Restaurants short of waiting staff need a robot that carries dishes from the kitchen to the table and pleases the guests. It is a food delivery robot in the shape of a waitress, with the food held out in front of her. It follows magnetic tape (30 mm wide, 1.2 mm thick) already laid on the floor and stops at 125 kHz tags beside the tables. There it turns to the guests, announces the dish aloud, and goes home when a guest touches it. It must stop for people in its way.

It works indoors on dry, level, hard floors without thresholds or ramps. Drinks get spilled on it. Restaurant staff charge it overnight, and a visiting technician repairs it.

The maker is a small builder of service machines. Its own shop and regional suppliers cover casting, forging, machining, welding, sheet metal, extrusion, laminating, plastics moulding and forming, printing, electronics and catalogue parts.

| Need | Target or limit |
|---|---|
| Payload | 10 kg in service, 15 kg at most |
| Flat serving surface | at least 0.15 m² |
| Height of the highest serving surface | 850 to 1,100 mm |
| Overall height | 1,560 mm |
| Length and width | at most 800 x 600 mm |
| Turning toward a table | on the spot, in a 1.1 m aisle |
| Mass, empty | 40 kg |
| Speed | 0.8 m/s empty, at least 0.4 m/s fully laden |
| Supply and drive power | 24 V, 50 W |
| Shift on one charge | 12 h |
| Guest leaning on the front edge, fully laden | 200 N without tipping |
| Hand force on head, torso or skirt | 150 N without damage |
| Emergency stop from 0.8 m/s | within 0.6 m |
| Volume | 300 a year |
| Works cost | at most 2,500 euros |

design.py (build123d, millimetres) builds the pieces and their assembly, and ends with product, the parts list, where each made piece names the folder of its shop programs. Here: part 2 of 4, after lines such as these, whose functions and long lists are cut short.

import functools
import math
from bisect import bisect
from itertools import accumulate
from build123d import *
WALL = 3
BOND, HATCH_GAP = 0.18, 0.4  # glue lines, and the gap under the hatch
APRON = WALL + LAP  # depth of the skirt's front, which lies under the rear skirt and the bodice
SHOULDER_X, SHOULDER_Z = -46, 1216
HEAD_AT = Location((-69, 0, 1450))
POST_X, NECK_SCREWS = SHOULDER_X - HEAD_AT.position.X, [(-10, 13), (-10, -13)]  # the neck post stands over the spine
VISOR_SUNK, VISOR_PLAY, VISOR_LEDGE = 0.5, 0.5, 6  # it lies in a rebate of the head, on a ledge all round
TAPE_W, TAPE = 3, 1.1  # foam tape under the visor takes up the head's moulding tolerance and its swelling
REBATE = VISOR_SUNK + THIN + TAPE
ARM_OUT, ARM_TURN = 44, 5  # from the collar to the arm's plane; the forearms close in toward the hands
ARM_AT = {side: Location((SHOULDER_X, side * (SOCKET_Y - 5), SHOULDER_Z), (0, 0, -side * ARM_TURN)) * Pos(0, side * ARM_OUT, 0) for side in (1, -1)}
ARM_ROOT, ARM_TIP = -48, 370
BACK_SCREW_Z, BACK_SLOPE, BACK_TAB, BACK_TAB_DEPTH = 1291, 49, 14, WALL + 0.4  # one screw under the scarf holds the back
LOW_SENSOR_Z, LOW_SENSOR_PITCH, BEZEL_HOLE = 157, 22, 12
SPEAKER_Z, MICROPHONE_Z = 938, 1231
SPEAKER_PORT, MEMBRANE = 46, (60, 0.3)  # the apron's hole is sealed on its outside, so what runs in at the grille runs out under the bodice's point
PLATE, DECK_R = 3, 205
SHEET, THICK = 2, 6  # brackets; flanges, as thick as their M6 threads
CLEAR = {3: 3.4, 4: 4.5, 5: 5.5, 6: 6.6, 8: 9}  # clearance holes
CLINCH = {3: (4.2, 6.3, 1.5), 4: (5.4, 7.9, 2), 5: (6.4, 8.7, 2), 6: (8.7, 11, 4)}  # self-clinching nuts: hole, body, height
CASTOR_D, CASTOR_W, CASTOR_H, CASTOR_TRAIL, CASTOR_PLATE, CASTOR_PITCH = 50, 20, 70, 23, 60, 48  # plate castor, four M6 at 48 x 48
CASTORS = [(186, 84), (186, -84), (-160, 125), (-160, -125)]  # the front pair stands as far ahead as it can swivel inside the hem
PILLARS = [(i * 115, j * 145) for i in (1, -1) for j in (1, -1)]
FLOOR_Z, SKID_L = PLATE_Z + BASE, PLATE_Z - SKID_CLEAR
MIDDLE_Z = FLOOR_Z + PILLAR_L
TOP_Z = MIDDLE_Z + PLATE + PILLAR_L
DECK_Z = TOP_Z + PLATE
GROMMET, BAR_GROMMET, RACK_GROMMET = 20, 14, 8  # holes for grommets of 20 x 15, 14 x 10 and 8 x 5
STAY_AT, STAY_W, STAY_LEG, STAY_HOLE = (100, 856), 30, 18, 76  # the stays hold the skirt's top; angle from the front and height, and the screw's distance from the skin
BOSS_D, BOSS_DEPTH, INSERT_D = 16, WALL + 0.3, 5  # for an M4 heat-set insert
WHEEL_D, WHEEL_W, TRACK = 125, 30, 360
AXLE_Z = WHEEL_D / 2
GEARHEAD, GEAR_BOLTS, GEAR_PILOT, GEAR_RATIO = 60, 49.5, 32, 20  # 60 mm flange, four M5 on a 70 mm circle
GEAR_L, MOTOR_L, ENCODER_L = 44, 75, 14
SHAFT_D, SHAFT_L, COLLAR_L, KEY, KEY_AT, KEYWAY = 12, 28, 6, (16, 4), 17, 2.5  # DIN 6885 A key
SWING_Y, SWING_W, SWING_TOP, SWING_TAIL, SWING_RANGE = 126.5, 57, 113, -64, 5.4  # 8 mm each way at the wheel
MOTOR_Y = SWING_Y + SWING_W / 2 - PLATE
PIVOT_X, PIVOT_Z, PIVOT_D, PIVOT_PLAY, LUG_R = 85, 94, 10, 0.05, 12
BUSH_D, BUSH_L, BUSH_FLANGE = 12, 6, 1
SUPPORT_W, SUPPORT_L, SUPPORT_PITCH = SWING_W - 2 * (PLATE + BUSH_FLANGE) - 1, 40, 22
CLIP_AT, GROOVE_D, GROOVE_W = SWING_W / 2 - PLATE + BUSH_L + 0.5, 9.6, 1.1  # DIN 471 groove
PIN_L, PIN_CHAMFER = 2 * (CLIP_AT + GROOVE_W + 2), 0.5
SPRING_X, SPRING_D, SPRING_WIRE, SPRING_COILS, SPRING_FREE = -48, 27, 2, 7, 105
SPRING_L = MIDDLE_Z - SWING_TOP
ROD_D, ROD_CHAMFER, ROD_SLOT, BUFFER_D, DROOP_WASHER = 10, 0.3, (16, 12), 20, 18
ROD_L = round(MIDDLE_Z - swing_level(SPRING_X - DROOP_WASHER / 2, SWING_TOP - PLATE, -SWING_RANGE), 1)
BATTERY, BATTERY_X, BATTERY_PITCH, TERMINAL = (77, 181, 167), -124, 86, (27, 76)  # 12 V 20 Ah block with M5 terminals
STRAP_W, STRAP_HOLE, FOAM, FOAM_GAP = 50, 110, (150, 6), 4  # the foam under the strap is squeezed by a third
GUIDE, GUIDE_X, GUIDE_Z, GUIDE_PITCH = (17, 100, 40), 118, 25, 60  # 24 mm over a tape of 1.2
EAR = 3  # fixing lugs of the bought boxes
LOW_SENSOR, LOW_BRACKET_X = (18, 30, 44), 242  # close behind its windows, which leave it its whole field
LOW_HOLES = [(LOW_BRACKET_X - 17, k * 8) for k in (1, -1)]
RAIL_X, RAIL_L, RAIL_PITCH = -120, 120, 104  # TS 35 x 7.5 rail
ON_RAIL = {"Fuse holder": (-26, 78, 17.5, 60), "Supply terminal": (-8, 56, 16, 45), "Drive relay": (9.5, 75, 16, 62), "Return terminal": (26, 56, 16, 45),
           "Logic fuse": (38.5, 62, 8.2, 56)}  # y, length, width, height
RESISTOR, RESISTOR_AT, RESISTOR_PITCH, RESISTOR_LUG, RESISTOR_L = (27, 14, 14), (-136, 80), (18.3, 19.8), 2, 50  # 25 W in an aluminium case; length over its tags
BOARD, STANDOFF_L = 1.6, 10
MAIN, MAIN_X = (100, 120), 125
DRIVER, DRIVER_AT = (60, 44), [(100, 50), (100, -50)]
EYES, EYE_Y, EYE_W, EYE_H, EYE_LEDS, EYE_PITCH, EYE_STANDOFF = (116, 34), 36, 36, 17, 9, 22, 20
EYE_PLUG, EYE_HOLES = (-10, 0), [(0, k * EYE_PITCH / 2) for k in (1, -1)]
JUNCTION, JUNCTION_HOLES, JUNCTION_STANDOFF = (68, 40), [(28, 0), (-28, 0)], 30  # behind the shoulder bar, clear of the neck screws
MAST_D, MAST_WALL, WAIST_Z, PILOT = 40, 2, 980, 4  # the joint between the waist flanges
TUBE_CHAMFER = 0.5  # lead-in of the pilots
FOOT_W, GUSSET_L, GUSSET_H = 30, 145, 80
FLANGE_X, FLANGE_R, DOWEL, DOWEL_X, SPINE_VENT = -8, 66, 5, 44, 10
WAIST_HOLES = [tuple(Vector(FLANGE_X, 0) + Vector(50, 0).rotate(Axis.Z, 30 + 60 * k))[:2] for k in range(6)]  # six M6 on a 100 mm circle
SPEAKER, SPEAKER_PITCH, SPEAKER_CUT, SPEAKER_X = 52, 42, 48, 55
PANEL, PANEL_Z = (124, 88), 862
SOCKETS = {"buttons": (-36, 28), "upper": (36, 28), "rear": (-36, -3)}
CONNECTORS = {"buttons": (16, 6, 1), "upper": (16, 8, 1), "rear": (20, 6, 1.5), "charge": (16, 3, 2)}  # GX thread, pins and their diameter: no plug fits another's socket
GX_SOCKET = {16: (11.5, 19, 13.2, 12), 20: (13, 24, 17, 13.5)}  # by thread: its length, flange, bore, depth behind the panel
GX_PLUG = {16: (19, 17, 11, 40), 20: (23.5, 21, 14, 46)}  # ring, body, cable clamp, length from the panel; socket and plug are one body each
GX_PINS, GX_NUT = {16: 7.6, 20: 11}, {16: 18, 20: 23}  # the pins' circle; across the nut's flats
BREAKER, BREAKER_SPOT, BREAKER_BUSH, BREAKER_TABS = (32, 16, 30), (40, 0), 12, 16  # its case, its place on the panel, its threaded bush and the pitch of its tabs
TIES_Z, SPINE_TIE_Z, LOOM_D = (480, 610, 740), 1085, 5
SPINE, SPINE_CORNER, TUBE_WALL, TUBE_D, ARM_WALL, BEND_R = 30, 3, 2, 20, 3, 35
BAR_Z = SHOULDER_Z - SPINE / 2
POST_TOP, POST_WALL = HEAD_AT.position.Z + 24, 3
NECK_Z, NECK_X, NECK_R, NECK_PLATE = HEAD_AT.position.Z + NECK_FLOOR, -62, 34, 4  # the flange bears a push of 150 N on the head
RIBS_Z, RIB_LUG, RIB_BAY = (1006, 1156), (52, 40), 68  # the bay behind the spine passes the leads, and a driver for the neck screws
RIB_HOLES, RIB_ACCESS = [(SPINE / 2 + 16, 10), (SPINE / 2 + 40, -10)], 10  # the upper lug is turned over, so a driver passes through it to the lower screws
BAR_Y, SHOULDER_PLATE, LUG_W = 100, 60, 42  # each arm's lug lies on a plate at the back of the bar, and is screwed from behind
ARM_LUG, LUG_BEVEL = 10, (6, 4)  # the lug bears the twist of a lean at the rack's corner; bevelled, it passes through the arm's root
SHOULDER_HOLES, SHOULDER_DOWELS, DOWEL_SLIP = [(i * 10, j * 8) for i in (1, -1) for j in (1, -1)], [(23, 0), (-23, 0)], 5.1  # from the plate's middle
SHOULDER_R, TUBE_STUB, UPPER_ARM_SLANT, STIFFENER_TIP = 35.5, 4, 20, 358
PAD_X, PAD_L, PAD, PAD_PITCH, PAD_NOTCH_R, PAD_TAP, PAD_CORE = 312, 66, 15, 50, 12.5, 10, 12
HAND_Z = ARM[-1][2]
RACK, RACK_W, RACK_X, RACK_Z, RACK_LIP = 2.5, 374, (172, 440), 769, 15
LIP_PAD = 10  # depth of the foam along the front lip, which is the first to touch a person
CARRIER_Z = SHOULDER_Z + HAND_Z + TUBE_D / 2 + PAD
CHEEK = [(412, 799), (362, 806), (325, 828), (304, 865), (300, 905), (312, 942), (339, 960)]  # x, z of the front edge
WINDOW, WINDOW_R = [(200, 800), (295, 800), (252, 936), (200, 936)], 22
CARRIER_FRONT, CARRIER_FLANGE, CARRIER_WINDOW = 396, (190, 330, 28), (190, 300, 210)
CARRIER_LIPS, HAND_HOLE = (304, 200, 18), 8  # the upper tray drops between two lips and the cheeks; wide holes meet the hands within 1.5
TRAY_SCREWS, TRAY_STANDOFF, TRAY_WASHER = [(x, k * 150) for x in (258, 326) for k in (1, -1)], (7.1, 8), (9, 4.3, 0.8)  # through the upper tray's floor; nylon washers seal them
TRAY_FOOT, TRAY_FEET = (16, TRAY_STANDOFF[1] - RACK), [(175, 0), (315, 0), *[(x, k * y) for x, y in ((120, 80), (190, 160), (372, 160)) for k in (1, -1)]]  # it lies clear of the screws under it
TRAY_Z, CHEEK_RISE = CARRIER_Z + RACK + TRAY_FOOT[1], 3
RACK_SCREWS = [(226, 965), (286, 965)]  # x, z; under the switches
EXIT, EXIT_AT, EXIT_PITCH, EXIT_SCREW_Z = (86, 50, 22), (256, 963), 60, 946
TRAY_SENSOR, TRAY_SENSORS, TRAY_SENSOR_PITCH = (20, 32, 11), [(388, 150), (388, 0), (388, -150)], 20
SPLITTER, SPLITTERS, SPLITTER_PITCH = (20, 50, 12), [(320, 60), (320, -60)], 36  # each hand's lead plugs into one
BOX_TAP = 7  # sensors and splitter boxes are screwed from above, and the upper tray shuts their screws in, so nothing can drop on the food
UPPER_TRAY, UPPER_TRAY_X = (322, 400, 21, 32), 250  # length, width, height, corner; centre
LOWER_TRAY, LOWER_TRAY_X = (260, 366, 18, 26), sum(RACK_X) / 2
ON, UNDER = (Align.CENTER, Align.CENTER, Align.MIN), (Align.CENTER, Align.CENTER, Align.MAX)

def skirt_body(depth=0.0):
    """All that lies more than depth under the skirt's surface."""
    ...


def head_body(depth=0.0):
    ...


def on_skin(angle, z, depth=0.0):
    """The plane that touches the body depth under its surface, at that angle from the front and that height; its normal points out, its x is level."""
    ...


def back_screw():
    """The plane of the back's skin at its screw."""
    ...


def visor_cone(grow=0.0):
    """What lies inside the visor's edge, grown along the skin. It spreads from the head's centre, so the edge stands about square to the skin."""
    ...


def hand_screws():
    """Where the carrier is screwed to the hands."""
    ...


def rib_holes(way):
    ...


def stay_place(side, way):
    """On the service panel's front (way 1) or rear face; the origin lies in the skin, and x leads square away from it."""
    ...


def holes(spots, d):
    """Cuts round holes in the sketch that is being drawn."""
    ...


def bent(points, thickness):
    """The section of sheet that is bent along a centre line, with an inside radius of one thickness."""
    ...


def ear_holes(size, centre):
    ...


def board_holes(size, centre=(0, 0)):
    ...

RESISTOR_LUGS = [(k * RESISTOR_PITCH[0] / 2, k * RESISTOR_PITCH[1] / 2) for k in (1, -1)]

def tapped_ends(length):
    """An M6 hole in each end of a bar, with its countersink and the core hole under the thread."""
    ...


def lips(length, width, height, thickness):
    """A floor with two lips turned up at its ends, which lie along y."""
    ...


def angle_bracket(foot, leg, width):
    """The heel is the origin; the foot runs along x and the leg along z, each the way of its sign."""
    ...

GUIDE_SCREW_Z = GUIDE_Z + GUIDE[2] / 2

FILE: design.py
def make_sensor_bracket():
    with BuildPart() as bracket:
        add(angle_bracket(-26, LOW_SENSOR_Z + LOW_SENSOR[2] / 2 - FLOOR_Z, LOW_SENSOR[1] + 2))
        with Locations(*[(x - LOW_BRACKET_X, y) for x, y in LOW_HOLES]):
            Hole(CLEAR[4] / 2)
        with BuildSketch(Plane.YZ):
            holes_at = [(0, LOW_SENSOR_Z + k * LOW_SENSOR_PITCH / 2 - FLOOR_Z) for k in (1, -1)]
            with Locations(*holes_at):
                Circle(CLEAR[3] / 2)
        extrude(amount=-SHEET, mode=Mode.SUBTRACT)
    return bracket.part


# ---- Suspension

def channel(width, depth, way, length=400):
    """Plate bent to a U along x; its back lies on z = 0 and its legs point the given way."""
    y, z = (width - PLATE) / 2, way * PLATE / 2
    with BuildPart() as part:
        with BuildSketch(Plane.YZ):
            with BuildLine():
                FilletPolyline((-y, way * depth), (-y, z), (y, z), (y, way * depth), radius=1.5 * PLATE)
            trace(line_width=PLATE)
        extrude(amount=length / 2, both=True)
    return part.part


@functools.cache
def make_swing_arm_left():
    """About its pivot."""
    top, tail, axle, lip = SWING_TOP - PIVOT_Z, SWING_TAIL - PIVOT_X, Vector(-PIVOT_X, AXLE_Z - PIVOT_Z), SWING_TOP - PIVOT_Z - 14
    edge = GEARHEAD / 2 + 4
    with BuildPart() as arm:
        with Locations((0, 0, top)):
            add(channel(SWING_W, 90, -1))
        with BuildSketch(Plane.XZ) as outer_wall:
            Polygon((LUG_R, top), (tail, top), (tail, lip), (axle.X - edge, lip), (axle.X - edge, axle.Y - edge), (axle.X + edge, axle.Y - edge), (axle.X + edge + 24, -LUG_R), (LUG_R, -LUG_R), align=None)
            fillet(outer_wall.vertices().filter_by(lambda corner: corner.Y < top and corner.X > tail), 8)
        extrude(amount=SWING_W, both=True, mode=Mode.INTERSECT)
        with BuildSketch(Plane.XZ):  # the inner wall clears the motor
            Polygon((tail, lip), (tail, -90), (-1.5 * LUG_R, -90), (-1.5 * LUG_R, -LUG_R), (-2.5 * LUG_R - lip, lip), align=None)
        extrude(amount=SWING_W, mode=Mode.SUBTRACT)
        with BuildSketch(Plane.XZ):
            Circle(BUSH_D / 2)  # H7, reamed in line
            with Locations(axle):
                Circle(GEAR_PILOT / 2 + 0.15)
                with GridLocations(GEAR_BOLTS, GEAR_BOLTS, 2, 2):
                    Circle(CLEAR[5] / 2)
        extrude(amount=SWING_W, both=True, mode=Mode.SUBTRACT)
        with BuildSketch():
            with Locations((SPRING_X - PIVOT_X, 0)):
                SlotOverall(*ROD_SLOT)
        extrude(amount=top, mode=Mode.SUBTRACT)
    return arm.part


def make_swing_arm_right():
    with BuildPart() as arm:
        add(make_swing_arm_left())
        mirror(about=Plane.XZ, mode=Mode.REPLACE)
    return arm.part


def make_swing_support():
    pivot = PIVOT_Z - FLOOR_Z
    with BuildPart() as support:
        add(channel(SUPPORT_W, 40, 1))
        with BuildSketch(Plane.XZ) as side:
            Polygon((SUPPORT_L / 2, 0), (SUPPORT_L / 2, pivot - 2), (8, pivot + 10), (-8, pivot + 10), (-SUPPORT_L / 2, pivot - 2), (-SUPPORT_L / 2, 0), align=None)
            fillet(side.vertices().filter_by(lambda corner: corner.Y > 0), 6)
            holes([(0, pivot)], PIVOT_D)  # H7, reamed in line
        extrude(amount=SUPPORT_W, both=True, mode=Mode.INTERSECT)
        with GridLocations(SUPPORT_PITCH, 0, 2, 1):
            Hole(CLINCH[5][0] / 2)
    return support.part


def make_pivot_pin():
    with BuildPart() as pin:
        Cylinder((PIVOT_D - PIVOT_PLAY) / 2, PIN_L)
        chamfer(pin.edges().filter_by(GeomType.CIRCLE), PIN_CHAMFER)
        with BuildSketch(Plane.XZ):
            with Locations(*[(GROOVE_D / 2, k * (CLIP_AT + GROOVE_W / 2)) for k in (1, -1)]):
                Rectangle(1, GROOVE_W, align=(Align.MIN, Align.CENTER))
        revolve(axis=Axis.Z, mode=Mode.SUBTRACT)
    return pin.part


def make_spring_rod():
    with BuildPart() as rod:
        Cylinder(ROD_D / 2, ROD_L, align=ON)
        chamfer(rod.edges().filter_by(GeomType.CIRCLE), ROD_CHAMFER)
        add(tapped_ends(ROD_L), mode=Mode.SUBTRACT)
    return rod.part


def tube(outer, inner, length):
    with BuildPart() as part:
        with BuildSketch():
            Circle(outer / 2)
            Circle(inner / 2, mode=Mode.SUBTRACT)
        extrude(amount=length)
    return part.part


def make_suspension_spring():
    return tube(SPRING_D, SPRING_D - 2 * SPRING_WIRE, SPRING_L)


# ---- Mast and spine

MAST_L = WAIST_Z + PILOT - DECK_Z
FOOT_ANGLES = [math.degrees(math.atan2(y, x)) for x, y in PILLARS]
SPEAKER_HOLES = [(i * SPEAKER_PITCH / 2, j * SPEAKER_PITCH / 2) for i in (1, -1) for j in (1, -1)]


def make_mast():
    with BuildPart() as mast:
        add(tube(MAST_D, MAST_D - 2 * MAST_WALL, MAST_L))
        chamfer(mast.edges().filter_by(GeomType.CIRCLE).group_by(SortBy.RADIUS)[-1], TUBE_CHAMFER)
    return mast.part


def make_mast_foot():
    with BuildPart() as foot:
        with BuildSketch():
            Circle(MAST_D / 2 + 15)
            for angle in FOOT_ANGLES[:2]:
                SlotCenterToCenter(2 * math.hypot(*PILLARS[0]), FOOT_W, rotation=angle)
            holes(PILLARS, CLEAR[6])
            holes([(0, 0)], MAST_D + 0.3)
        extrude(amount=THICK)
    return foot.part


def make_mast_gusset():
    with BuildPart() as gusset:
        with BuildSketch():
            Polygon((6, 0), (GUSSET_L, 0), (GUSSET_L, 6), (6, GUSSET_H), (0, GUSSET_H), (0, 6), align=None)  # the corner clears the mast's seam
        extrude(amount=PLATE / 2, both=True)
    return gusset.part


def waist_flange(bolt, dowel, pilot):
    with BuildPart() as flange:
        with BuildSketch():
            with Locations((FLANGE_X, 0)):
                Circle(FLANGE_R)
            holes([(0, 0)], MAST_D + pilot)
            holes([(SHOULDER_X, 0)], SPINE_VENT)
            holes(WAIST_HOLES, bolt)
            holes([(DOWEL_X, 0)], dowel)
        extrude(amount=THICK)
    return flange.part


def make_mast_flange():
    return waist_flange(CLEAR[6], DOWEL, 0.3)  # the dowel is pressed in; the screws go in from below


def make_spine_flange():
    return waist_flange(6, DOWEL + 0.4, 0.6)  # tapped M6


def make_speaker_plate():
    with BuildPart() as plate:
        with BuildSketch() as face:
            Polygon((31, -31), (31, 28), (18, WAIST_Z - THICK - SPEAKER_Z), (-18, WAIST_Z - THICK - SPEAKER_Z), (-31, 28), (-31, -31), align=None)
            fillet(face.vertices().group_by(Axis.Y)[0], 6)
            holes([(0, 0)], SPEAKER_CUT)
            holes(SPEAKER_HOLES, 3)  # tapped M3
        extrude(amount=-PLATE)
    return plate.part


def make_service_panel():
    with BuildPart() as panel:
        with BuildSketch():
            RectangleRounded(*PANEL, 6)
            for name, spot in SOCKETS.items():
                holes([spot], CONNECTORS[name][0] + 0.2)  # GX16 and GX20 panel sockets
            holes([BREAKER_SPOT], BREAKER_BUSH + 0.2)
            stay = (stay_place(1, 1) * Pos(STAY_HOLE, 0)).position
            holes([(k * stay.Y, stay.Z - PANEL_Z) for k in (1, -1)], CLEAR[6])
        extrude(amount=SHEET)
    return panel.part


def square_tube(length):
    with BuildPart() as part:
        with BuildSketch():
            RectangleRounded(SPINE, SPINE, SPINE_CORNER)
            RectangleRounded(SPINE - 2 * TUBE_WALL, SPINE - 2 * TUBE_WALL, SPINE_CORNER - TUBE_WALL, mode=Mode.SUBTRACT)
        extrude(amount=length)
    return part.part


SPINE_L = BAR_Z - WAIST_Z - THICK
SHOULDER_AT = {side: ARM_AT[side] * Location(Plane((0, side * ARM_ROOT, 0), x_dir=(1, 0, 0), z_dir=(0, side, 0))) for side in (1, -1)}  # on the arm flange's inner face, z outward
PLATE_Y = BAR_Y - SHOULDER_PLATE / 2
BAR_WAYS = [((0, 0, 1), TUBE_D - 2 * POST_WALL), ((-1, 0, 0), BAR_GROMMET)]  # for the lead to the eyes, with its plug


def make_spine():
    return square_tube(SPINE_L)


def on_bar(spots):
    """Holes of both shoulder plates, as y and z on the bar."""
    return [(side * PLATE_Y + y, z) for side in (1, -1) for y, z in spots]


def make_shoulder_bar():
    with BuildPart() as bar:
        with Locations(Location((0, BAR_Y, 0), (90, 0, 0))):
            add(square_tube(2 * BAR_Y))
        for way, d in BAR_WAYS:
            add(Solid.make_cylinder(d / 2, SPINE, Plane((0, 0, 0), z_dir=way)), mode=Mode.SUBTRACT)
        with BuildSketch(Plane.YZ):
            for spots, d in ((on_bar(SHOULDER_HOLES), CLEAR[6]), (on_bar(SHOULDER_DOWELS), DOWEL), (JUNCTION_HOLES, 3)):  # clear of the screws' tips; reamed in line with the plates; tapped M3
                with Locations(*spots):
                    Circle(d / 2)
        extrude(amount=-SPINE, mode=Mode.SUBTRACT)
    return bar.part


def make_shoulder_plate():
    with BuildPart() as plate:
        with BuildSketch():
            RectangleRounded(SHOULDER_PLATE, LUG_W, 3)
            holes(SHOULDER_HOLES, 6)  # tapped M6
            holes(SHOULDER_DOWELS, DOWEL)  # pressed in
        extrude(amount=THICK)
    return plate.part


def make_arm_lug():
    """About the middle of its screws, its seat on z = 0; its square end, at +x, is welded to the arm flange."""
    root = SHOULDER_AT[1].position
    end = root.Y + (root.X - SHOULDER_X + SPINE / 2 + THICK) * math.tan(math.radians(ARM_TURN)) - PLATE_Y
    with BuildPart() as lug:
        with BuildSketch() as plan:
            with Locations((end, 0)):
                Rectangle(end + SHOULDER_PLATE / 2, LUG_W, align=(Align.MAX, Align.CENTER))
            fillet(plan.vertices().group_by(Axis.X)[0], 3)
            holes(SHOULDER_HOLES, CLEAR[6])
            holes(SHOULDER_DOWELS, DOWEL_SLIP)
        extrude(amount=ARM_LUG)
        with BuildSketch(Plane.YZ):
            y, (across, deep) = LUG_W / 2, LUG_BEVEL
            Polygon((-y, 0), (y, 0), (y, ARM_LUG - deep), (y - across, ARM_LUG), (across - y, ARM_LUG), (-y, ARM_LUG - deep), align=None)
        extrude(amount=2 * SHOULDER_PLATE, both=True, mode=Mode.INTERSECT)
    return lug.part


def make_arm_flange():
    with BuildPart() as flange:
        with BuildSketch():
            Circle(SHOULDER_R)
            holes([(0, 0)], TUBE_D + 0.3)
        extrude(amount=THICK)
    return flange.part


def stiffener_corners(side):
    return [(0, side * (ARM_ROOT - TUBE_STUB), 0), (0, 0, 0), (-HAND_Z * math.tan(math.radians(UPPER_ARM_SLANT)), 0, HAND_Z), (STIFFENER_TIP, 0, HAND_Z)]


def arm_stiffener(side):
    corners = [Vector(p) for p in stiffener_corners(side)]
    with BuildPart() as stiffener:
        with BuildLine() as path:
            start = corners[0]
            for before, corner, after in zip(corners, corners[1:], corners[2:]):
                into, out = (corner - before).normalized(), (after - corner).normalized()
                back = BEND_R * math.tan(math.radians(into.get_angle(out)) / 2)
                Line(start, corner - into * back)
                start = TangentArc(corner - into * back, corner + out * back, tangent=into) @ 1
            Line(start, corners[-1])
        with BuildSketch(Plane(corners[0], z_dir=(0, side, 0))):
            Circle(TUBE_D / 2)
            Circle(TUBE_D / 2 - ARM_WALL, mode=Mode.SUBTRACT)
        sweep(path=path.wire())
        chamfer([end.outer_wire().edge() for end in stiffener.faces().filter_by(GeomType.PLANE)], TUBE_CHAMFER)
    return stiffener.part


def make_arm_stiffener_left():
    return arm_stiffener(1)


def make_arm_stiffener_right():
    return arm_stiffener(-1)


def make_hand_pad():
    """Welded in a jig that holds the arm by its lug's face and dowel holes, and tapped M5 from the same jig afterwards."""
    core = 4.2 / 2
    with BuildPart() as pad:
        Box(PAD_L, PAD, PAD, align=ON)
        with Locations(*[(k * PAD_PITCH / 2, 0, PAD) for k in (1, -1)]):
            add(turned((0, 0), (2.5, 0), (2.5, -PAD_TAP), (core, -PAD_TAP), (core, -PAD_CORE), (0, -PAD_CORE - 0.6 * core)), mode=Mode.SUBTRACT)
    return pad.part


POST_L = POST_TOP - SHOULDER_Z - SPINE / 2
EYE_HOLES_Z = [HEAD_AT.position.Z + k * EYE_PITCH / 2 for k in (1, -1)]


def make_neck_post():
    """About its top."""
    with BuildPart() as post:
        with Locations((0, 0, -POST_L)):
            add(tube(TUBE_D, TUBE_D - 2 * POST_WALL, POST_L))
        with BuildSketch(Plane.YZ):
            with Locations(*[(0, z - POST_TOP) for z in EYE_HOLES_Z]):
                Circle(3 / 2)  # tapped M3
        extrude(amount=TUBE_D, mode=Mode.SUBTRACT)
    return post.part


def make_neck_flange():
    """About the head's centre line; its tab is bent down under the back."""
    seat = Plane(Pos(-HEAD_AT.position.X, 0, -NECK_Z) * Location(back_screw())).offset(-BACK_TAB_DEPTH - NECK_PLATE / 2)
    tip = seat.origin - seat.y_dir * BACK_TAB / 2
    knee = tip.X - (tip.Z + NECK_PLATE / 2) / math.tan(math.radians(BACK_SLOPE))
    with BuildPart() as flange:
        with BuildSketch():
            with Locations((NECK_X - HEAD_AT.position.X, 0)):
                Circle(NECK_R)
            holes([(POST_X, 0)], TUBE_D + 0.3)
            holes(NECK_SCREWS, CLEAR[5])
        extrude(amount=-NECK_PLATE)
        with BuildSketch(Plane.XZ):
            add(bent([(-NECK_R / 2, -NECK_PLATE / 2), (knee, -NECK_PLATE / 2), (tip.X, tip.Z)], NECK_PLATE))
        extrude(amount=BACK_TAB / 2, both=True)
        with Locations(seat):
            Cylinder(CLINCH[4][0] / 2, 2 * NECK_PLATE, mode=Mode.SUBTRACT)
    return flange.part


def make_neck_nut_plate():
    with BuildPart() as plate:
        with BuildSketch():
            SlotCenterToCenter(2 * NECK_SCREWS[0][1], 18, rotation=90)
            holes([(0, y) for _, y in NECK_SCREWS], CLINCH[5][0])
        extrude(amount=SHEET)
    return plate.part


def make_rib_lug():
    """About the spine's axis."""
    root, (length, width) = SPINE / 2, RIB_LUG
    half = [(root, root - SPINE_CORNER), (root + 8, width / 2), (root + length, width / 2)]
    with BuildPart() as lug:
        with BuildSketch() as plan:
            Polygon(*half[::-1], *[(x, -y) for x, y in half], align=None)
            fillet(plan.vertices().group_by(Axis.X)[-1], 6)
            holes(RIB_HOLES, CLINCH[5][0])
            holes(rib_holes(-1), RIB_ACCESS)
        extrude(amount=PLATE / 2, both=True)
    return lug.part


# ---- Rack

def make_rack():
    """About the middle of its floor."""
    length, top = RACK_X[1] - RACK_X[0], TRAY_Z + CHEEK_RISE
    side = Plane((-LOWER_TRAY_X, 0, -RACK_Z), x_dir=(1, 0, 0), z_dir=(0, -1, 0))
    with BuildPart() as rack:
        add(lips(RACK_W, length, top - RACK_Z, RACK), rotation=(0, 0, 90))
        with BuildSketch(side):
            with BuildLine():
                curve = Spline(*CHEEK, tangents=[(-1, 0), (1, 0.45)])
                nose = TangentArc(CHEEK[0], (RACK_X[1], RACK_Z + 3 * RACK), tangent=(1, 0))
                Polyline(curve @ 1, (CHEEK[-1][0], top), (RACK_X[0], top), (RACK_X[0], RACK_Z), (RACK_X[1], RACK_Z), nose @ 1)
            make_face()
            with BuildSketch(mode=Mode.SUBTRACT) as window:
                Polygon(*WINDOW, align=None)
                fillet(window.vertices(), WINDOW_R)
            holes(RACK_SCREWS, CLEAR[5])
            holes([(EXIT_AT[0] + k * EXIT_PITCH / 2, EXIT_SCREW_Z) for k in (1, -1)], CLEAR[3])
            holes([(EXIT_AT[0], EXIT_SCREW_Z)], RACK_GROMMET)
        extrude(amount=RACK_W, both=True, mode=Mode.INTERSECT)
        with GridLocations(length, 0, 2, 1):
            Box(6 * RACK, RACK_W, 3 * RACK, align=ON, mode=Mode.SUBTRACT)  # reliefs for the lips
        add(lips(length, RACK_W - 6 * RACK, RACK_LIP, RACK))
    return rack.part


TRAY_SENSOR_TAPS, SPLITTER_TAPS = ([(0, k * pitch / 2) for k in (1, -1)] for pitch in (TRAY_SENSOR_PITCH, SPLITTER_PITCH))
BOX_HOLES = [(x + u, y + v) for centres, taps in ((TRAY_SENSORS, TRAY_SENSOR_TAPS), (SPLITTERS, SPLITTER_TAPS)) for x, y in centres for u, v in taps]


def make_tray_carrier():
    """About the middle of the robot, its underside on z = 0."""
    width, (start, end, drop), (rear, front, opening) = RACK_W - 2 * RACK, CARRIER_FLANGE, CARRIER_WINDOW
    with BuildPart() as carrier:
        with Locations(Location(((start + end) / 2, 0, RACK), (180, 0, 90))):
            add(lips(width, end - start, drop, RACK))
        with Locations((UPPER_TRAY_X, 0)):
            add(lips(*CARRIER_LIPS, RACK))
        with BuildSketch():
            with Locations(((RACK_X[0] + CARRIER_FRONT) / 2, 0)):
                RectangleRounded(CARRIER_FRONT - RACK_X[0], width - 6 * RACK, 4)
        extrude(amount=RACK)
        with BuildSketch():
            with Locations(((rear + front) / 2, 0)):
                RectangleRounded(front - rear, opening, 20)
            with Locations(*hand_screws()):
                Circle(HAND_HOLE / 2)
            with Locations(*BOX_HOLES):
                Circle(CLEAR[3] / 2)
            with Locations(*TRAY_SCREWS):
                Circle(TRAY_STANDOFF[0] / 2)  # for M4 clinch standoffs
        extrude(amount=RACK, mode=Mode.SUBTRACT)
        with BuildSketch(Plane.XZ):
            with Locations(*[(x, z - CARRIER_Z) for x, z in RACK_SCREWS]):
                Circle(CLINCH[5][0] / 2)
        extrude(amount=width, both=True, mode=Mode.SUBTRACT)
    return carrier.part


# ---- Boards

def board(size, spots):
    with BuildPart() as pcb:
        with BuildSketch():
            RectangleRounded(*size, 3)
            holes(spots, 3.2)
        extrude(amount=BOARD)
    return pcb.part


def make_main_board():
    return board(MAIN, board_holes(MAIN))


def make_driver_board():
    return board(DRIVER, board_holes(DRIVER))


def make_eye_board():
    return board(EYES, EYE_HOLES)


def make_junction_board():
    return board(JUNCTION, JUNCTION_HOLES)


# ---- Bought parts

def turned(*outline):
    """A round part from its outline, as radius and height."""
    with BuildPart() as part:
        with BuildSketch(Plane.XZ):
            Polygon(*outline, align=None)
        revolve(axis=Axis.Z)
    return part.part


def screw(d, length, head, socket):
    height = head[-1][1]
    with BuildPart() as part:
        add(turned((0, -length), (0.4 * d, -length), (d / 2, 0.1 * d - length), (d / 2, 0), *head, (0, height)))
        with BuildSketch(Plane.XY.offset(height)):
            RegularPolygon(socket / 2, 6, major_radius=False)
        extrude(amount=-0.55 * height, mode=Mode.SUBTRACT)
    return part.part


@functools.cache
def cap_screw(d, length):  # ISO 4762
    r, socket = {3: (2.75, 2.5), 4: (3.5, 3), 5: (4.25, 4), 6: (5, 5), 8: (6.5, 6)}[d]
    return screw(d, length, [(r, 0), (r, 0.9 * d), (0.9 * r, d)], socket)


@functools.cache
def button_screw(d, length):  # ISO 7380
    r, socket = {3: (2.85, 2), 4: (3.8, 2.5), 5: (4.75, 3), 6: (5.25, 4)}[d]
    return screw(d, length, [(r, 0), (r, 0.08 * d), (0.9 * r, 0.22 * d), (0.7 * r, 0.42 * d), (0.46 * r, 0.55 * d)], socket)


@functools.cache
def hex_nut(d, flats, height):
    with BuildPart() as nut:
        with BuildSketch():
            RegularPolygon(flats / 2, 6, major_radius=False, rotation=30)
            Circle(d / 2, mode=Mode.SUBTRACT)
        extrude(amount=height)
    return nut.part


def make_lock_nut():  # ISO 10511 M4
    with BuildPart() as nut:
        add(hex_nut(4, 7, 3.2))
        add(turned((2, 3.2), (3.3, 3.2), (2.8, 5), (2, 5)))
    return nut.part


@functools.cache
def clinch_nut(d):
    hole, body, height = CLINCH[d]
    return turned((d / 2, -0.9), (hole / 2, -0.9), (hole / 2, 0), (body / 2, 0), (body / 2, height), (d / 2, height))


@functools.cache
def pin(d, start, end):
    return turned((0, start), (0.4 * d, start), (d / 2, start + 0.1 * d), (d / 2, end - 0.1 * d), (0.4 * d, end), (0, end))


ring = functools.cache(tube)


def make_insert():
    return turned((2, 0), (INSERT_D / 2, 0), (INSERT_D / 2, -6), (2, -6))


def make_tray_foot():
    d, height = TRAY_FOOT
    return turned((0, 0), (d / 2, 0), (0.42 * d, -height), (0, -height))


def male_standoff(length):
    with BuildPart() as standoff:
        add(hex_nut(3, 5.5, length))
        Cylinder(3 / 2, length - 6, align=ON)
        Cylinder(3 / 2, 6, align=UNDER)
    return standoff.part


def grommet_for(hole, bore, outside, panel, flange):
    with BuildPart() as grommet:
        with Locations((0, 0, flange / 2), (0, 0, -panel - flange / 2)):
            Cylinder(outside / 2, flange)
        fillet(grommet.edges(), 0.4 * flange)
        Cylinder(hole / 2, panel, align=UNDER)
        Hole(bore / 2)
    return grommet.part


def make_grommet():
    return grommet_for(GROMMET, 15, 25, PLATE, 2)


def make_bar_grommet():
    return grommet_for(BAR_GROMMET, 10, 18, TUBE_WALL, 2)


def make_rack_grommet():
    return grommet_for(RACK_GROMMET, 5, 11, RACK, 1.5)

def cable_bush(hole, outside):
    r, bore = 1.03 * hole / 2, hole / 2 - 2  # squeezed in the hole
    return turned((bore + 0.5, 1.5), (outside / 2 - 0.5, 1.5), (outside / 2, 0), (r, 0), (r, -6), (r - 0.8, -8), (bore, -8), (bore, 1))


def tube_bush(wall):
    return cable_bush(TUBE_D - 2 * wall, TUBE_D)


def make_pivot_bush():
    return turned((PIVOT_D / 2, BUSH_FLANGE), (9, BUSH_FLANGE), (9, 0), (BUSH_D / 2, 0), (BUSH_D / 2, 0.8 - BUSH_L), (BUSH_D / 2 - 0.45, -BUSH_L), (PIVOT_D / 2, -BUSH_L))


def make_circlip():
    with BuildPart() as clip:
        with BuildSketch():
            with Locations((0, 0.36)):
                Circle(GROOVE_D / 2 + 1.44)
            with Locations((0, -3)):
                Rectangle(8.4, 5, align=(Align.CENTER, Align.MAX))
            Circle(GROOVE_D / 2 + 3.3, mode=Mode.INTERSECT)
            Circle(GROOVE_D / 2, mode=Mode.SUBTRACT)
            Rectangle(2.4, 12, align=(Align.CENTER, Align.MAX), mode=Mode.SUBTRACT)
            holes([(2.7, -6), (-2.7, -6)], 1.5)
        extrude(amount=1)
    return clip.part


CASTOR_AXLE = Location((-CASTOR_TRAIL, 0, CASTOR_D / 2 - CASTOR_H), (90, 0, 0))


def make_castor_plate():
    with BuildPart() as plate:
        with BuildSketch():
            RectangleRounded(CASTOR_PLATE, CASTOR_PLATE, 5)
            with GridLocations(CASTOR_PITCH, CASTOR_PITCH, 2, 2):
                Circle(6.2 / 2, mode=Mode.SUBTRACT)
        extrude(amount=-2)
        add(turned((0, -2), (14.4, -2), (18.4, -5.6), (4, -5.6), (4, -12.2), (5.8, -12.2), (3.6, -14), (0, -14)))  # upper ball race and king pin
    return plate.part


def make_castor_fork():
    with BuildPart() as fork:
        with BuildSketch(Plane.YZ):
            with Locations((0, -10 - CASTOR_H)):
                RectangleRounded(29, 2 * CASTOR_H, 5)
                RectangleRounded(25, 2 * CASTOR_H - 4, 3, mode=Mode.SUBTRACT)
        extrude(amount=CASTOR_D, both=True)
        with BuildSketch(Plane.XZ):
            Polygon((-20, -10), (20, -10), (20, -18), (-19, -53), (-27, -53), (-31, -45), align=None)
        extrude(amount=CASTOR_D, both=True, mode=Mode.INTERSECT)
        add(turned((0, -10), (20, -10), (18.4, -5.7), (0, -5.7)))  # lower ball race
        Cylinder(4.1, 30, mode=Mode.SUBTRACT)
        with Locations(CASTOR_AXLE):
            Cylinder(3, 29)
            with Locations((0, 0, 14.5), (0, 0, -18.4)):
                Cylinder(5, 3.9, align=ON)  # bolt head and nut
    return fork.part


def make_castor_wheel():
    r, w = CASTOR_D / 2, CASTOR_W / 2
    half = [(3.1, 12.3), (7.4, 12.3), (7.4, 4), (16.5, 4), (16.5, w), (r, w)]
    with BuildPart() as wheel:
        with Locations(CASTOR_AXLE):
            add(turned(*half, *[(r, -z) for r, z in half[::-1]]))
        fillet(wheel.edges().filter_by(GeomType.CIRCLE).group_by(SortBy.RADIUS)[-1], 3.2)
    return wheel.part


# The gearmotor lies along z, its flange's face on z = 0.
MOTOR_END = -GEAR_L - MOTOR_L
GEAR_HOLES = [(i * GEAR_BOLTS / 2, j * GEAR_BOLTS / 2) for i in (1, -1) for j in (1, -1)]
BEARINGS_Z = (-6, -18)  # two 6001, 12 x 28 x 8


def make_gearhead_housing():
    with BuildPart() as housing:
        with BuildSketch():
            RectangleRounded(GEARHEAD, GEARHEAD, 3)
            holes(GEAR_HOLES, 5)
        extrude(amount=-12)
        Cylinder(GEARHEAD / 2 - 1, GEAR_L, align=UNDER)
        Cylinder(GEAR_PILOT / 2, PLATE, align=ON)
        add(turned((0, PLATE), (7, PLATE), (7, 2), (14, 2), (14, -18), (24, -18), (24, 2 - GEAR_L), (5, 2 - GEAR_L), (5, -GEAR_L), (0, -GEAR_L)), mode=Mode.SUBTRACT)
    return housing.part


def make_gearhead_output():
    r = SHAFT_D / 2
    with BuildPart() as output:  # planet carrier and shaft
        add(turned((0, -30), (22, -30), (22, -19), (8, -19), (8, -18.1), (r, -18.1), (r, 3.2), (8, 3.2), (8, COLLAR_L), (r, COLLAR_L), (r, SHAFT_L - 0.5), (r - 0.5, SHAFT_L), (2.5, SHAFT_L), (2.5, SHAFT_L - 9), (0, SHAFT_L - 9)))
        with Locations((0, 0, -30)):
            with PolarLocations(14, 3):
                Cylinder(9, 10, align=UNDER)  # planets
        with BuildSketch(Plane.XZ.offset(KEYWAY - r)):
            with Locations((0, KEY_AT)):
                SlotOverall(*KEY, rotation=90)
        extrude(amount=-KEY[1], mode=Mode.SUBTRACT)
    return output.part


def make_motor_stator():
    r = GEARHEAD / 2
    return turned((3.05, -GEAR_L), (r, -GEAR_L), (r, MOTOR_END + 2), (r - 2, MOTOR_END), (3.05, MOTOR_END), (3.05, MOTOR_END + 8), (r - 2, MOTOR_END + 8), (r - 2, -98), (20, -98), (20, -56),
                  (r - 2, -56), (r - 2, -GEAR_L - 6), (3.05, -GEAR_L - 6))


def make_motor_armature():  # with its sun pinion, commutator and encoder magnet
    return turned((0, -31), (4.5, -31), (4.5, -41), (3, -41), (3, -58), (19, -58), (19, -96), (7, -96), (7, -108), (3, -108), (3, MOTOR_END - 5), (10, MOTOR_END - 5), (10, MOTOR_END - 9), (0, MOTOR_END - 9))


def make_motor_encoder():
    end = MOTOR_END - ENCODER_L
    return turned((20, MOTOR_END), (22, MOTOR_END), (22, end + 1), (21, end), (0, end), (0, end + 3.5), (20, end + 3.5))


def make_wheel_key():
    with BuildPart() as key:
        with BuildSketch():
            SlotOverall(*KEY)
        extrude(amount=KEY[1])
        chamfer(key.edges().group_by(Axis.Z)[0] + key.edges().group_by(Axis.Z)[-1], 0.2)
    return key.part


TREAD = [(TRACK + k * WHEEL_W) / 2 - MOTOR_Y for k in (-1, 1)]
HUB_END, RIM_R = SHAFT_L + 0.5, WHEEL_D / 2 - 12


def make_wheel_hub():
    web = HUB_END - 6
    with BuildPart() as hub:
        add(turned((SHAFT_D / 2 + 0.5, COLLAR_L), (14, COLLAR_L), (15, web), (RIM_R - 4, web), (RIM_R - 3, TREAD[0]), (RIM_R, TREAD[0]), (RIM_R, TREAD[1]), (RIM_R - 3, TREAD[1]), (RIM_R - 4, HUB_END),
                   (SHAFT_D / 2 + 0.01, HUB_END), (SHAFT_D / 2 + 0.01, COLLAR_L + 0.5)))
        with PolarLocations(31, 6):
            Hole(8)
        Box(KEY[1] + 0.02, SHAFT_D / 2 + 1.8, 2 * HUB_END, align=(Align.CENTER, Align.MIN, Align.MIN), mode=Mode.SUBTRACT)
    return hub.part


def make_wheel_tyre():
    with BuildPart() as tyre:
        add(turned((RIM_R, TREAD[0]), (WHEEL_D / 2, TREAD[0]), (WHEEL_D / 2, TREAD[1]), (RIM_R, TREAD[1])))
        fillet(tyre.edges().filter_by(GeomType.CIRCLE).group_by(SortBy.RADIUS)[-1], 5)
    return tyre.part


def make_battery_pad():
    with BuildPart() as pad:
        Box(STRAP_W, *FOAM, align=UNDER)
    return pad.part


def make_lip_pad():
    with BuildPart() as pad:
        Box(LIP_PAD, RACK_W, RACK_LIP, align=(Align.MIN, Align.CENTER, Align.MIN))
    return pad.part


def make_battery():
    with BuildPart() as battery:
        Box(*BATTERY, align=ON)
        fillet(battery.edges().filter_by(Axis.Z), 3)
        with Locations(*[(TERMINAL[0], k * TERMINAL[1], BATTERY[2] - 12) for k in (1, -1)]):
            Box(24, 30, 12, align=ON, mode=Mode.SUBTRACT)
            Cylinder(6, 10, align=ON)
    return battery.part


def make_rail():
    half = [(0, 0), (13.5, 0), (13.5, 6.5), (17.5, 6.5), (17.5, 7.5), (12.5, 7.5), (12.5, 1), (0, 1)]
    with BuildPart() as rail:
        with BuildSketch(Plane.XZ):
            Polygon(*half, align=None)
            mirror(about=Plane.YZ)
        extrude(amount=RAIL_L / 2, both=True)
        with GridLocations(0, RAIL_PITCH, 1, 2):
            Hole(CLEAR[4] / 2)
    return rail.part


def rail_device(name):
    _, length, width, height = ON_RAIL[name]
    with BuildPart() as device:
        with BuildSketch(Plane.XZ):
            Polygon((0, 7.5), (17.55, 7.5), (17.55, 6.5), (15.5, 6.5), (15.5, 4), (length / 2, 4), (length / 2, 0.7 * height), (22.5, 0.7 * height), (22.5, height), (0, height), align=None)
            mirror(about=Plane.YZ)
        extrude(amount=width / 2, both=True)
    return device.part


def make_breaker():
    """Its case lies behind the panel."""
    r = BREAKER_BUSH / 2
    with BuildPart() as breaker:
        Box(*BREAKER, align=UNDER)
        add(turned((0, 0), (r, 0), (r, 9), (2, 9), (3, 24), (2, 26), (0, 26)))  # bush and toggle
        with Locations(*[(k * BREAKER_TABS / 2, 0, -BREAKER[2]) for k in (1, -1)]):
            Box(0.8, 6.3, 8, align=UNDER)
    return breaker.part


def make_brake_resistor():
    with BuildPart() as resistor:
        Box(*RESISTOR, align=ON)
        fillet(resistor.edges().filter_by(Axis.X).group_by(Axis.Z)[-1], 4)
        with BuildSketch():
            with Locations(*RESISTOR_LUGS):
                Rectangle(RESISTOR[0] - RESISTOR_PITCH[0], 8)
            holes(RESISTOR_LUGS, 3.3)
        extrude(amount=RESISTOR_LUG)
        with Locations((0, 0, RESISTOR[2] / 2)):
            Box(RESISTOR_L, 4, 1)  # tags
    return resistor.part


def eared_box(size, pitch, hole):
    """A bought case with a fixing lug at each side; it stands on z = 0."""
    with BuildPart() as case:
        Box(*size, align=ON)
        fillet(case.edges().group_by(Axis.Z)[-1] + case.edges().filter_by(Axis.Z), 1.5)
        with BuildSketch():
            SlotCenterToCenter(pitch, 2.6 * hole, rotation=90)
            holes([(0, pitch / 2), (0, -pitch / 2)], hole)
        extrude(amount=EAR)
    return case.part


def module(size, d):
    return eared_box(size, 2 * ear_holes(size, (0, 0))[0][1], CLEAR[d])


def tapped_case(size, spots, d, depth):
    """A bought case on z = 0 with tapped holes in that face."""
    with BuildPart() as case:
        Box(*size, align=ON)
        fillet(case.edges().group_by(Axis.Z)[-1] + case.edges().filter_by(Axis.Z), 2)
        with Locations(*spots):
            Cylinder(d / 2, depth, align=ON, mode=Mode.SUBTRACT)
    return case.part


def make_tray_sensor():
    with BuildPart() as sensor:
        add(tapped_case(TRAY_SENSOR, TRAY_SENSOR_TAPS, 3, BOX_TAP))
        with BuildSketch(Plane.YZ.offset(TRAY_SENSOR[0] / 2)):
            with Locations((0, TRAY_SENSOR[2] / 2 - 0.5)):
                SlotOverall(24, 6)  # window
        extrude(amount=-0.5, mode=Mode.SUBTRACT)
    return sensor.part


def make_splitter_box():
    return tapped_case(SPLITTER, SPLITTER_TAPS, 3, BOX_TAP)


GUIDE_TAPS = [(k * GUIDE_PITCH / 2, 0) for k in (1, -1)]
LOW_TAPS = [(0, k * LOW_SENSOR_PITCH / 2) for k in (1, -1)]
EXIT_TAPS = [(k * EXIT_PITCH / 2, EXIT_SCREW_Z - EXIT_AT[1]) for k in (1, -1)]


def make_guide_sensor():
    return tapped_case((GUIDE[1], GUIDE[2], GUIDE[0]), GUIDE_TAPS, 4, 10)


def make_low_sensor():
    with BuildPart() as sensor:
        add(tapped_case((*LOW_SENSOR[1:], LOW_SENSOR[0] - 4), LOW_TAPS, 3, 8))
        with Locations(*[(*spot, LOW_SENSOR[0]) for spot in LOW_TAPS]):
            Cylinder(7, 4, align=UNDER)  # sender and receiver
    return sensor.part


def make_exit_switch():
    with BuildPart() as switch:
        add(tapped_case(EXIT, EXIT_TAPS, 3, 9))
        with Locations((0, 6)):
            Box(EXIT[0] - 10, EXIT[1] - 22, 4, align=ON, mode=Mode.SUBTRACT)  # its back is hollow
        with Locations((0, EXIT_TAPS[0][1])):
            Cylinder(6, 4, align=ON, mode=Mode.SUBTRACT)  # the lead's entry
        with BuildSketch(Plane.XY.offset(EXIT[2])):
            Circle(15)
            Circle(13, mode=Mode.SUBTRACT)
        extrude(amount=-0.3, mode=Mode.SUBTRACT)  # light ring
    return switch.part


def make_sensor_bezel():
    r = BEZEL_HOLE / 2 - 0.08
    return turned((0, 0.5), (r - 1.5, 0.5), (r - 1, 1.2), (r + 0.7, 1.2), (r + 1, 0), (r, 0), (r, 0.5 - WALL), (r - 0.5, -WALL), (r - 1, -WALL), (r - 1, -0.5), (0, -0.5))


BUTTONS = {19: (2, 14.5, 2.5, 4.75), 22: (2.2, 17, 3, 5.5)}  # by barrel: height of the head, button, travel, pitch of the tabs
NUT_SEAT = 2  # the panel for which the switches' nuts are drawn


def button_body(barrel, lit):
    head, cap, travel, pitch = BUTTONS[barrel]
    r = barrel / 2
    tabs = [(-pitch, 0), (0, 0), (pitch, 0), *([(0, -pitch), (0, pitch)] if lit else [])]
    with BuildPart() as body:
        add(turned((0, head - 2.6 - travel), (cap / 2 + 0.1, head - 2.6 - travel), (cap / 2 + 0.1, head), (r + 0.7, head), (r + 1.5, head - 0.8), (r + 1.5, 0), (r, 0), (r, -16), (r - 1, -16), (r - 1, -30), (0, -30)))
        with Locations(*[(*spot, -30) for spot in tabs]):
            Box(0.5, 2.8, 7, align=UNDER)
        with Locations(*[Location((*spot, -35), (0, 90, 0)) for spot in tabs]):
            Cylinder(0.6, 1, mode=Mode.SUBTRACT)
        if lit:
            with Locations((0, 0, head)):
                Cylinder(r - 1.05, 0.5, mode=Mode.SUBTRACT)  # light ring
    return body.part


def button_cap(barrel):
    head, cap, *_ = BUTTONS[barrel]
    with BuildPart() as button:
        with Locations((0, 0, head - 2.5)):
            Cylinder(cap / 2, 2.8, align=ON)
        fillet(button.edges().sort_by(Axis.Z)[-1], 0.25)
    return button.part


def button_nut(barrel):
    with BuildPart() as nut:
        with BuildSketch(Plane.XY.offset(-NUT_SEAT)):
            RegularPolygon(barrel / 2 + 1.5, 6, major_radius=False)
            Circle(barrel / 2 + 0.04, mode=Mode.SUBTRACT)
        extrude(amount=-3)
    return nut.part


def make_stop_body():
    with BuildPart() as body:
        add(turned((0, 5), (9.17, 5), (9.17, 11), (14.75, 11), (14.75, 0), (11, 0), (11, -13), (0, -13)))
        fillet(body.edges().filter_by(GeomType.CIRCLE).group_by(Axis.Z)[-1].sort_by(SortBy.RADIUS)[-1], 1.2)
    return body.part


def make_stop_head():
    with BuildPart() as head:
        add(turned((0, 10.2), (9.02, 10.2), (9.02, 20), (20, 20), (20, 39), (0, 39)))
        fillet(head.edges().filter_by(GeomType.CIRCLE).group_by(SortBy.RADIUS)[-1].sort_by(Axis.Z)[0], 1.5)
        fillet(head.edges().filter_by(GeomType.CIRCLE).sort_by(Axis.Z)[-1], 9.5)
    return head.part


def make_stop_nut():
    with BuildPart() as nut:
        with BuildSketch(Plane.XY.offset(-NUT_SEAT)):
            Circle(14.5)
            Circle(11, mode=Mode.SUBTRACT)
            with PolarLocations(14.5, 12):
                Circle(1.45, mode=Mode.SUBTRACT)
        extrude(amount=-6)
    return nut.part


def make_stop_contacts():
    with BuildPart() as contacts:
        with BuildSketch(Plane.XY.offset(-13)):
            RectangleRounded(29.5, 29.5, 2)
        extrude(amount=-6)
        with Locations((5, 0, -19), (-5, 0, -19)):
            Box(9.7, 38, 28, align=UNDER)
        with Locations((0, 0, -39)):
            with GridLocations(10, 38, 2, 2):
                Box(4.5, 12, 4.5, mode=Mode.SUBTRACT)  # wire entries
        with Locations((0, 0, -47)):
            with GridLocations(10, 28, 2, 2):
                Cylinder(3.25, 1, align=ON, mode=Mode.SUBTRACT)  # terminal screws
    return contacts.part


def pin_spots(name):
    """A GX connector's pins stand in a ring, and from six on one stands in its middle."""
    size, count, _ = CONNECTORS[name]
    around = count - (count > 5)
    return [Vector(0, GX_PINS[size] / 2, 1).rotate(Axis.Z, 360 * (k + 0.5) / around) for k in range(around)] + [Vector(0, 0, 1)] * (count - around)


def gx_socket(name):
    size, _, d = CONNECTORS[name]
    r, (length, flange, bore, depth) = size / 2, GX_SOCKET[size]
    with BuildPart() as socket:
        add(turned((0, 1), (bore / 2, 1), (bore / 2, length), (r - 0.4, length), (r, length - 0.4), (r, 0), (flange / 2, 0), (flange / 2, -2.5), (r, -2.5), (r, -7.5), (r - 3, -7.5), (r - 3, -depth), (0, -depth)))
        with Locations((0, bore / 2, 1)):
            Box(2.2, 1.2, length, align=ON, mode=Mode.SUBTRACT)  # keyway
        with Locations(*pin_spots(name)):
            Cylinder(d / 2, 7, align=ON)
    return socket.part


def gx_plug(name):
    size, _, d = CONNECTORS[name]
    (mouth, _, bore, _), (collar, body, clamp, length) = GX_SOCKET[size], GX_PLUG[size]
    with BuildPart() as plug:
        add(turned((0, 1), (bore / 2 - 0.15, 1), (bore / 2 - 0.15, mouth), (size / 2, mouth), (size / 2, 4.5), (collar / 2, 4.5), (collar / 2, mouth + 2.5), (body / 2, mouth + 3.5), (body / 2, length - 10),
                   (clamp / 2, length - 6), (clamp / 2, length), (0, length)))
        with Locations(*pin_spots(name)):
            Cylinder(d / 2 + 0.1, 8, align=ON, mode=Mode.SUBTRACT)
    return plug.part


def gx_nut(name):
    size = CONNECTORS[name][0]
    return hex_nut(size, GX_NUT[size], 2)


def make_visor_tape():
    with BuildPart() as tape:
        add(visor_cone(-VISOR_PLAY))
        add(visor_cone(-VISOR_PLAY - TAPE_W), mode=Mode.SUBTRACT)
        add(head_body(REBATE - TAPE), mode=Mode.INTERSECT)
        add(head_body(REBATE), mode=Mode.SUBTRACT)
    return tape.part


def make_speaker_membrane():
    d, thickness = MEMBRANE
    with BuildPart() as membrane:
        with BuildSketch(on_skin(0, SPEAKER_Z)):
            Circle(d / 2)
        extrude(amount=-d / 2)
        add(skirt_body(APRON - BOND - thickness), mode=Mode.INTERSECT)
        add(skirt_body(APRON - BOND), mode=Mode.SUBTRACT)
    return membrane.part


def make_speaker():
    with BuildPart() as frame:
        add(turned((0, -18), (22, -18), (23.4, 0), (23.4, 0.8), (22.5, 0.8), (21.1, -17.2), (0, -17.2)))
        with PolarLocations(22.25, 4):
            with Locations((0, 0, -8.6)):
                Box(12, 20.2, 9, mode=Mode.SUBTRACT)  # windows behind the cone
        with BuildSketch():
            with BuildSketch(mode=Mode.PRIVATE) as rounds:
                Circle(SPEAKER / 2)
                with Locations(*SPEAKER_HOLES):
                    Circle(CLEAR[3])
            make_hull(rounds.sketch.edges())
            Circle(22.5, mode=Mode.SUBTRACT)
            holes(SPEAKER_HOLES, CLEAR[3])
        extrude(amount=0.8)
        add(turned((0, -18), (19, -18), (19, -21), (8, -21), (8, -29), (19, -29), (19, -32), (0, -32)))  # pole and plates
    return frame.part


def make_speaker_magnet():
    return turned((10.5, -21), (19.5, -21), (20, -21.5), (20, -28.5), (19.5, -29), (10.5, -29), (10, -28.5), (10, -21.5))


def make_speaker_cone():
    with BuildPart() as cone:
        with BuildSketch(Plane.XZ):
            with BuildLine():
                sides = [[(24, z), (22, z), (19.9, z + 1.46), (17.8, z), (8.6, z - 15.5), (4.3, z - 13.3), (0, z - 12.5)] for z in (0.8, 1.2)]
                for side in sides:
                    for k in (0, 3):
                        Line(*side[k:k + 2])
                        ThreePointArc(*side[k + 1:k + 4])
                for k in (0, -1):
                    Line(sides[0][k], sides[1][k])
            make_face()
        revolve(axis=Axis.Z)
        with BuildSketch(Plane.XY.offset(0.8)):  # card ring
            Circle(SPEAKER / 2 - 0.5)
            Circle(23, mode=Mode.SUBTRACT)
        extrude(amount=1.2)
    return cone.part


def make_speaker_tags():
    with BuildPart() as tags:
        with Locations((0, -20.5, -18)):
            Box(10, 2.8, 1, align=UNDER)
        with Locations((3, -21.15, -19), (-3, -21.15, -19)):
            Box(2.4, 4.1, 0.5, align=UNDER)
    return tags.part


def make_microphone():
    return turned((0, -1), (3.5, -1), (3.5, 0), (7, 0), (7, -6), (0, -6))


def make_cable_tie():
    with BuildPart() as tie:
        for grow, mode in ((1.3, Mode.ADD), (0, Mode.SUBTRACT)):
            with BuildSketch():
                Circle(MAST_D / 2 + grow)
                with Locations((MAST_D / 2, 0)):
                    Circle(12 + grow)  # round the loom
            extrude(amount=2.4, both=True, mode=mode)
        with Locations((0, MAST_D / 2 + 3)):
            Box(8, 5, 7.9)
    return tie.part


def make_spine_tie():
    with BuildPart() as tie:
        for grow, mode in ((1.3, Mode.ADD), (0, Mode.SUBTRACT)):
            with BuildSketch():
                RectangleRounded(SPINE + 2 * grow, SPINE + 2 * grow, SPINE_CORNER + grow)
                with Locations((-SPINE / 2, 0)):
                    Circle(LOOM_D + 1 + grow)  # round the trunk
            extrude(amount=2.4, both=True, mode=mode)
        with Locations((0, SPINE / 2 + 3)):
            Box(8, 5, 7.9)
    return tie.part


# ---- Places

UP, DOWN, FORE, AFT, LEFT, RIGHT = (0, 0, 1), (0, 0, -1), (1, 0, 0), (-1, 0, 0), (0, 1, 0), (0, -1, 0)
SIDES = {1: "left", -1: "right"}


def at(point, way=UP):
    """At the point with z the given way; x is level."""
    return Location(Plane(point, x_dir=FORE if way[2] else Vector(UP).cross(Vector(way)), z_dir=way))


def level(spots, z, way=UP):
    return [at((*spot, z), way) for spot in spots]


def beside(side, x, y, z):
    return at((x, side * y, z), (0, side, 0))


def skin_place(angle, z, depth):
    return Location(on_skin(angle, z, depth))


def point(place, *local):
    return list((place * Pos(*local)).position)


def normal(place, sign=1):
    return list(Plane(place).z_dir * sign)


MOTOR_AT = {side: beside(side, 0, MOTOR_Y, AXLE_Z) for side in SIDES}
CASTOR_AT = level(CASTORS, CASTOR_H)
MAIN_AT = Pos(MAIN_X, 0, TOP_Z + STANDOFF_L)
DRIVERS_AT = level(DRIVER_AT, MIDDLE_Z + STANDOFF_L)
EYES_AT = at((SHOULDER_X + TUBE_D / 2 + EYE_STANDOFF, 0, HEAD_AT.position.Z), FORE)
SPEAKER_AT = at((SPEAKER_X, 0, SPEAKER_Z), FORE)
PANEL_AT = at((-MAST_D / 2, 0, PANEL_Z), AFT)
SOCKETS_AT = {name: PANEL_AT * Pos(*spot) for name, spot in SOCKETS.items()}
BREAKER_AT = PANEL_AT * Pos(*BREAKER_SPOT)
JUNCTION_AT = at((SHOULDER_X - SPINE / 2 - JUNCTION_STANDOFF, 0, SHOULDER_Z), AFT)
PLATES_AT = {side: at((SHOULDER_X - SPINE / 2, side * PLATE_Y, SHOULDER_Z), AFT) for side in SIDES}
GUIDE_AT = at((GUIDE_X, 0, GUIDE_SCREW_Z), AFT)
LOW_AT = at((LOW_BRACKET_X, 0, LOW_SENSOR_Z), FORE)
EXITS_AT = {side: beside(side, EXIT_AT[0], RACK_W / 2, EXIT_AT[1]) for side in SIDES}


# ---- Wiring

def cable(d, colour, *corners):
    """Straight runs between the corners, joined by bends of three and a half diameters; a corner may name its body."""
    bodies = [c[0] if isinstance(c[0], str) else "frame" for c in corners]
    spots = [Vector(*(c[1] if isinstance(c[0], str) else c)) for c in corners]
    ways = [(b - a).normalized() for a, b in zip(spots, spots[1:])]
    through = [(bodies[0], spots[0], ways[0])]
    for body, spot, into, out in zip(bodies[1:], spots[1:], ways, ways[1:]):
        back = max(3.5 * d * math.tan(math.radians(into.get_angle(out)) / 2), d)
        through += [(body, spot - into * back, into), (body, spot + out * back, out)]
    through.append((bodies[-1], spots[-1], ways[-1]))
    return {"d": d, "finish": f"{colour} rubber", "through": [[body, [round(v, 1) for v in spot], [round(v, 3) for v in way]] for body, spot, way in through]}
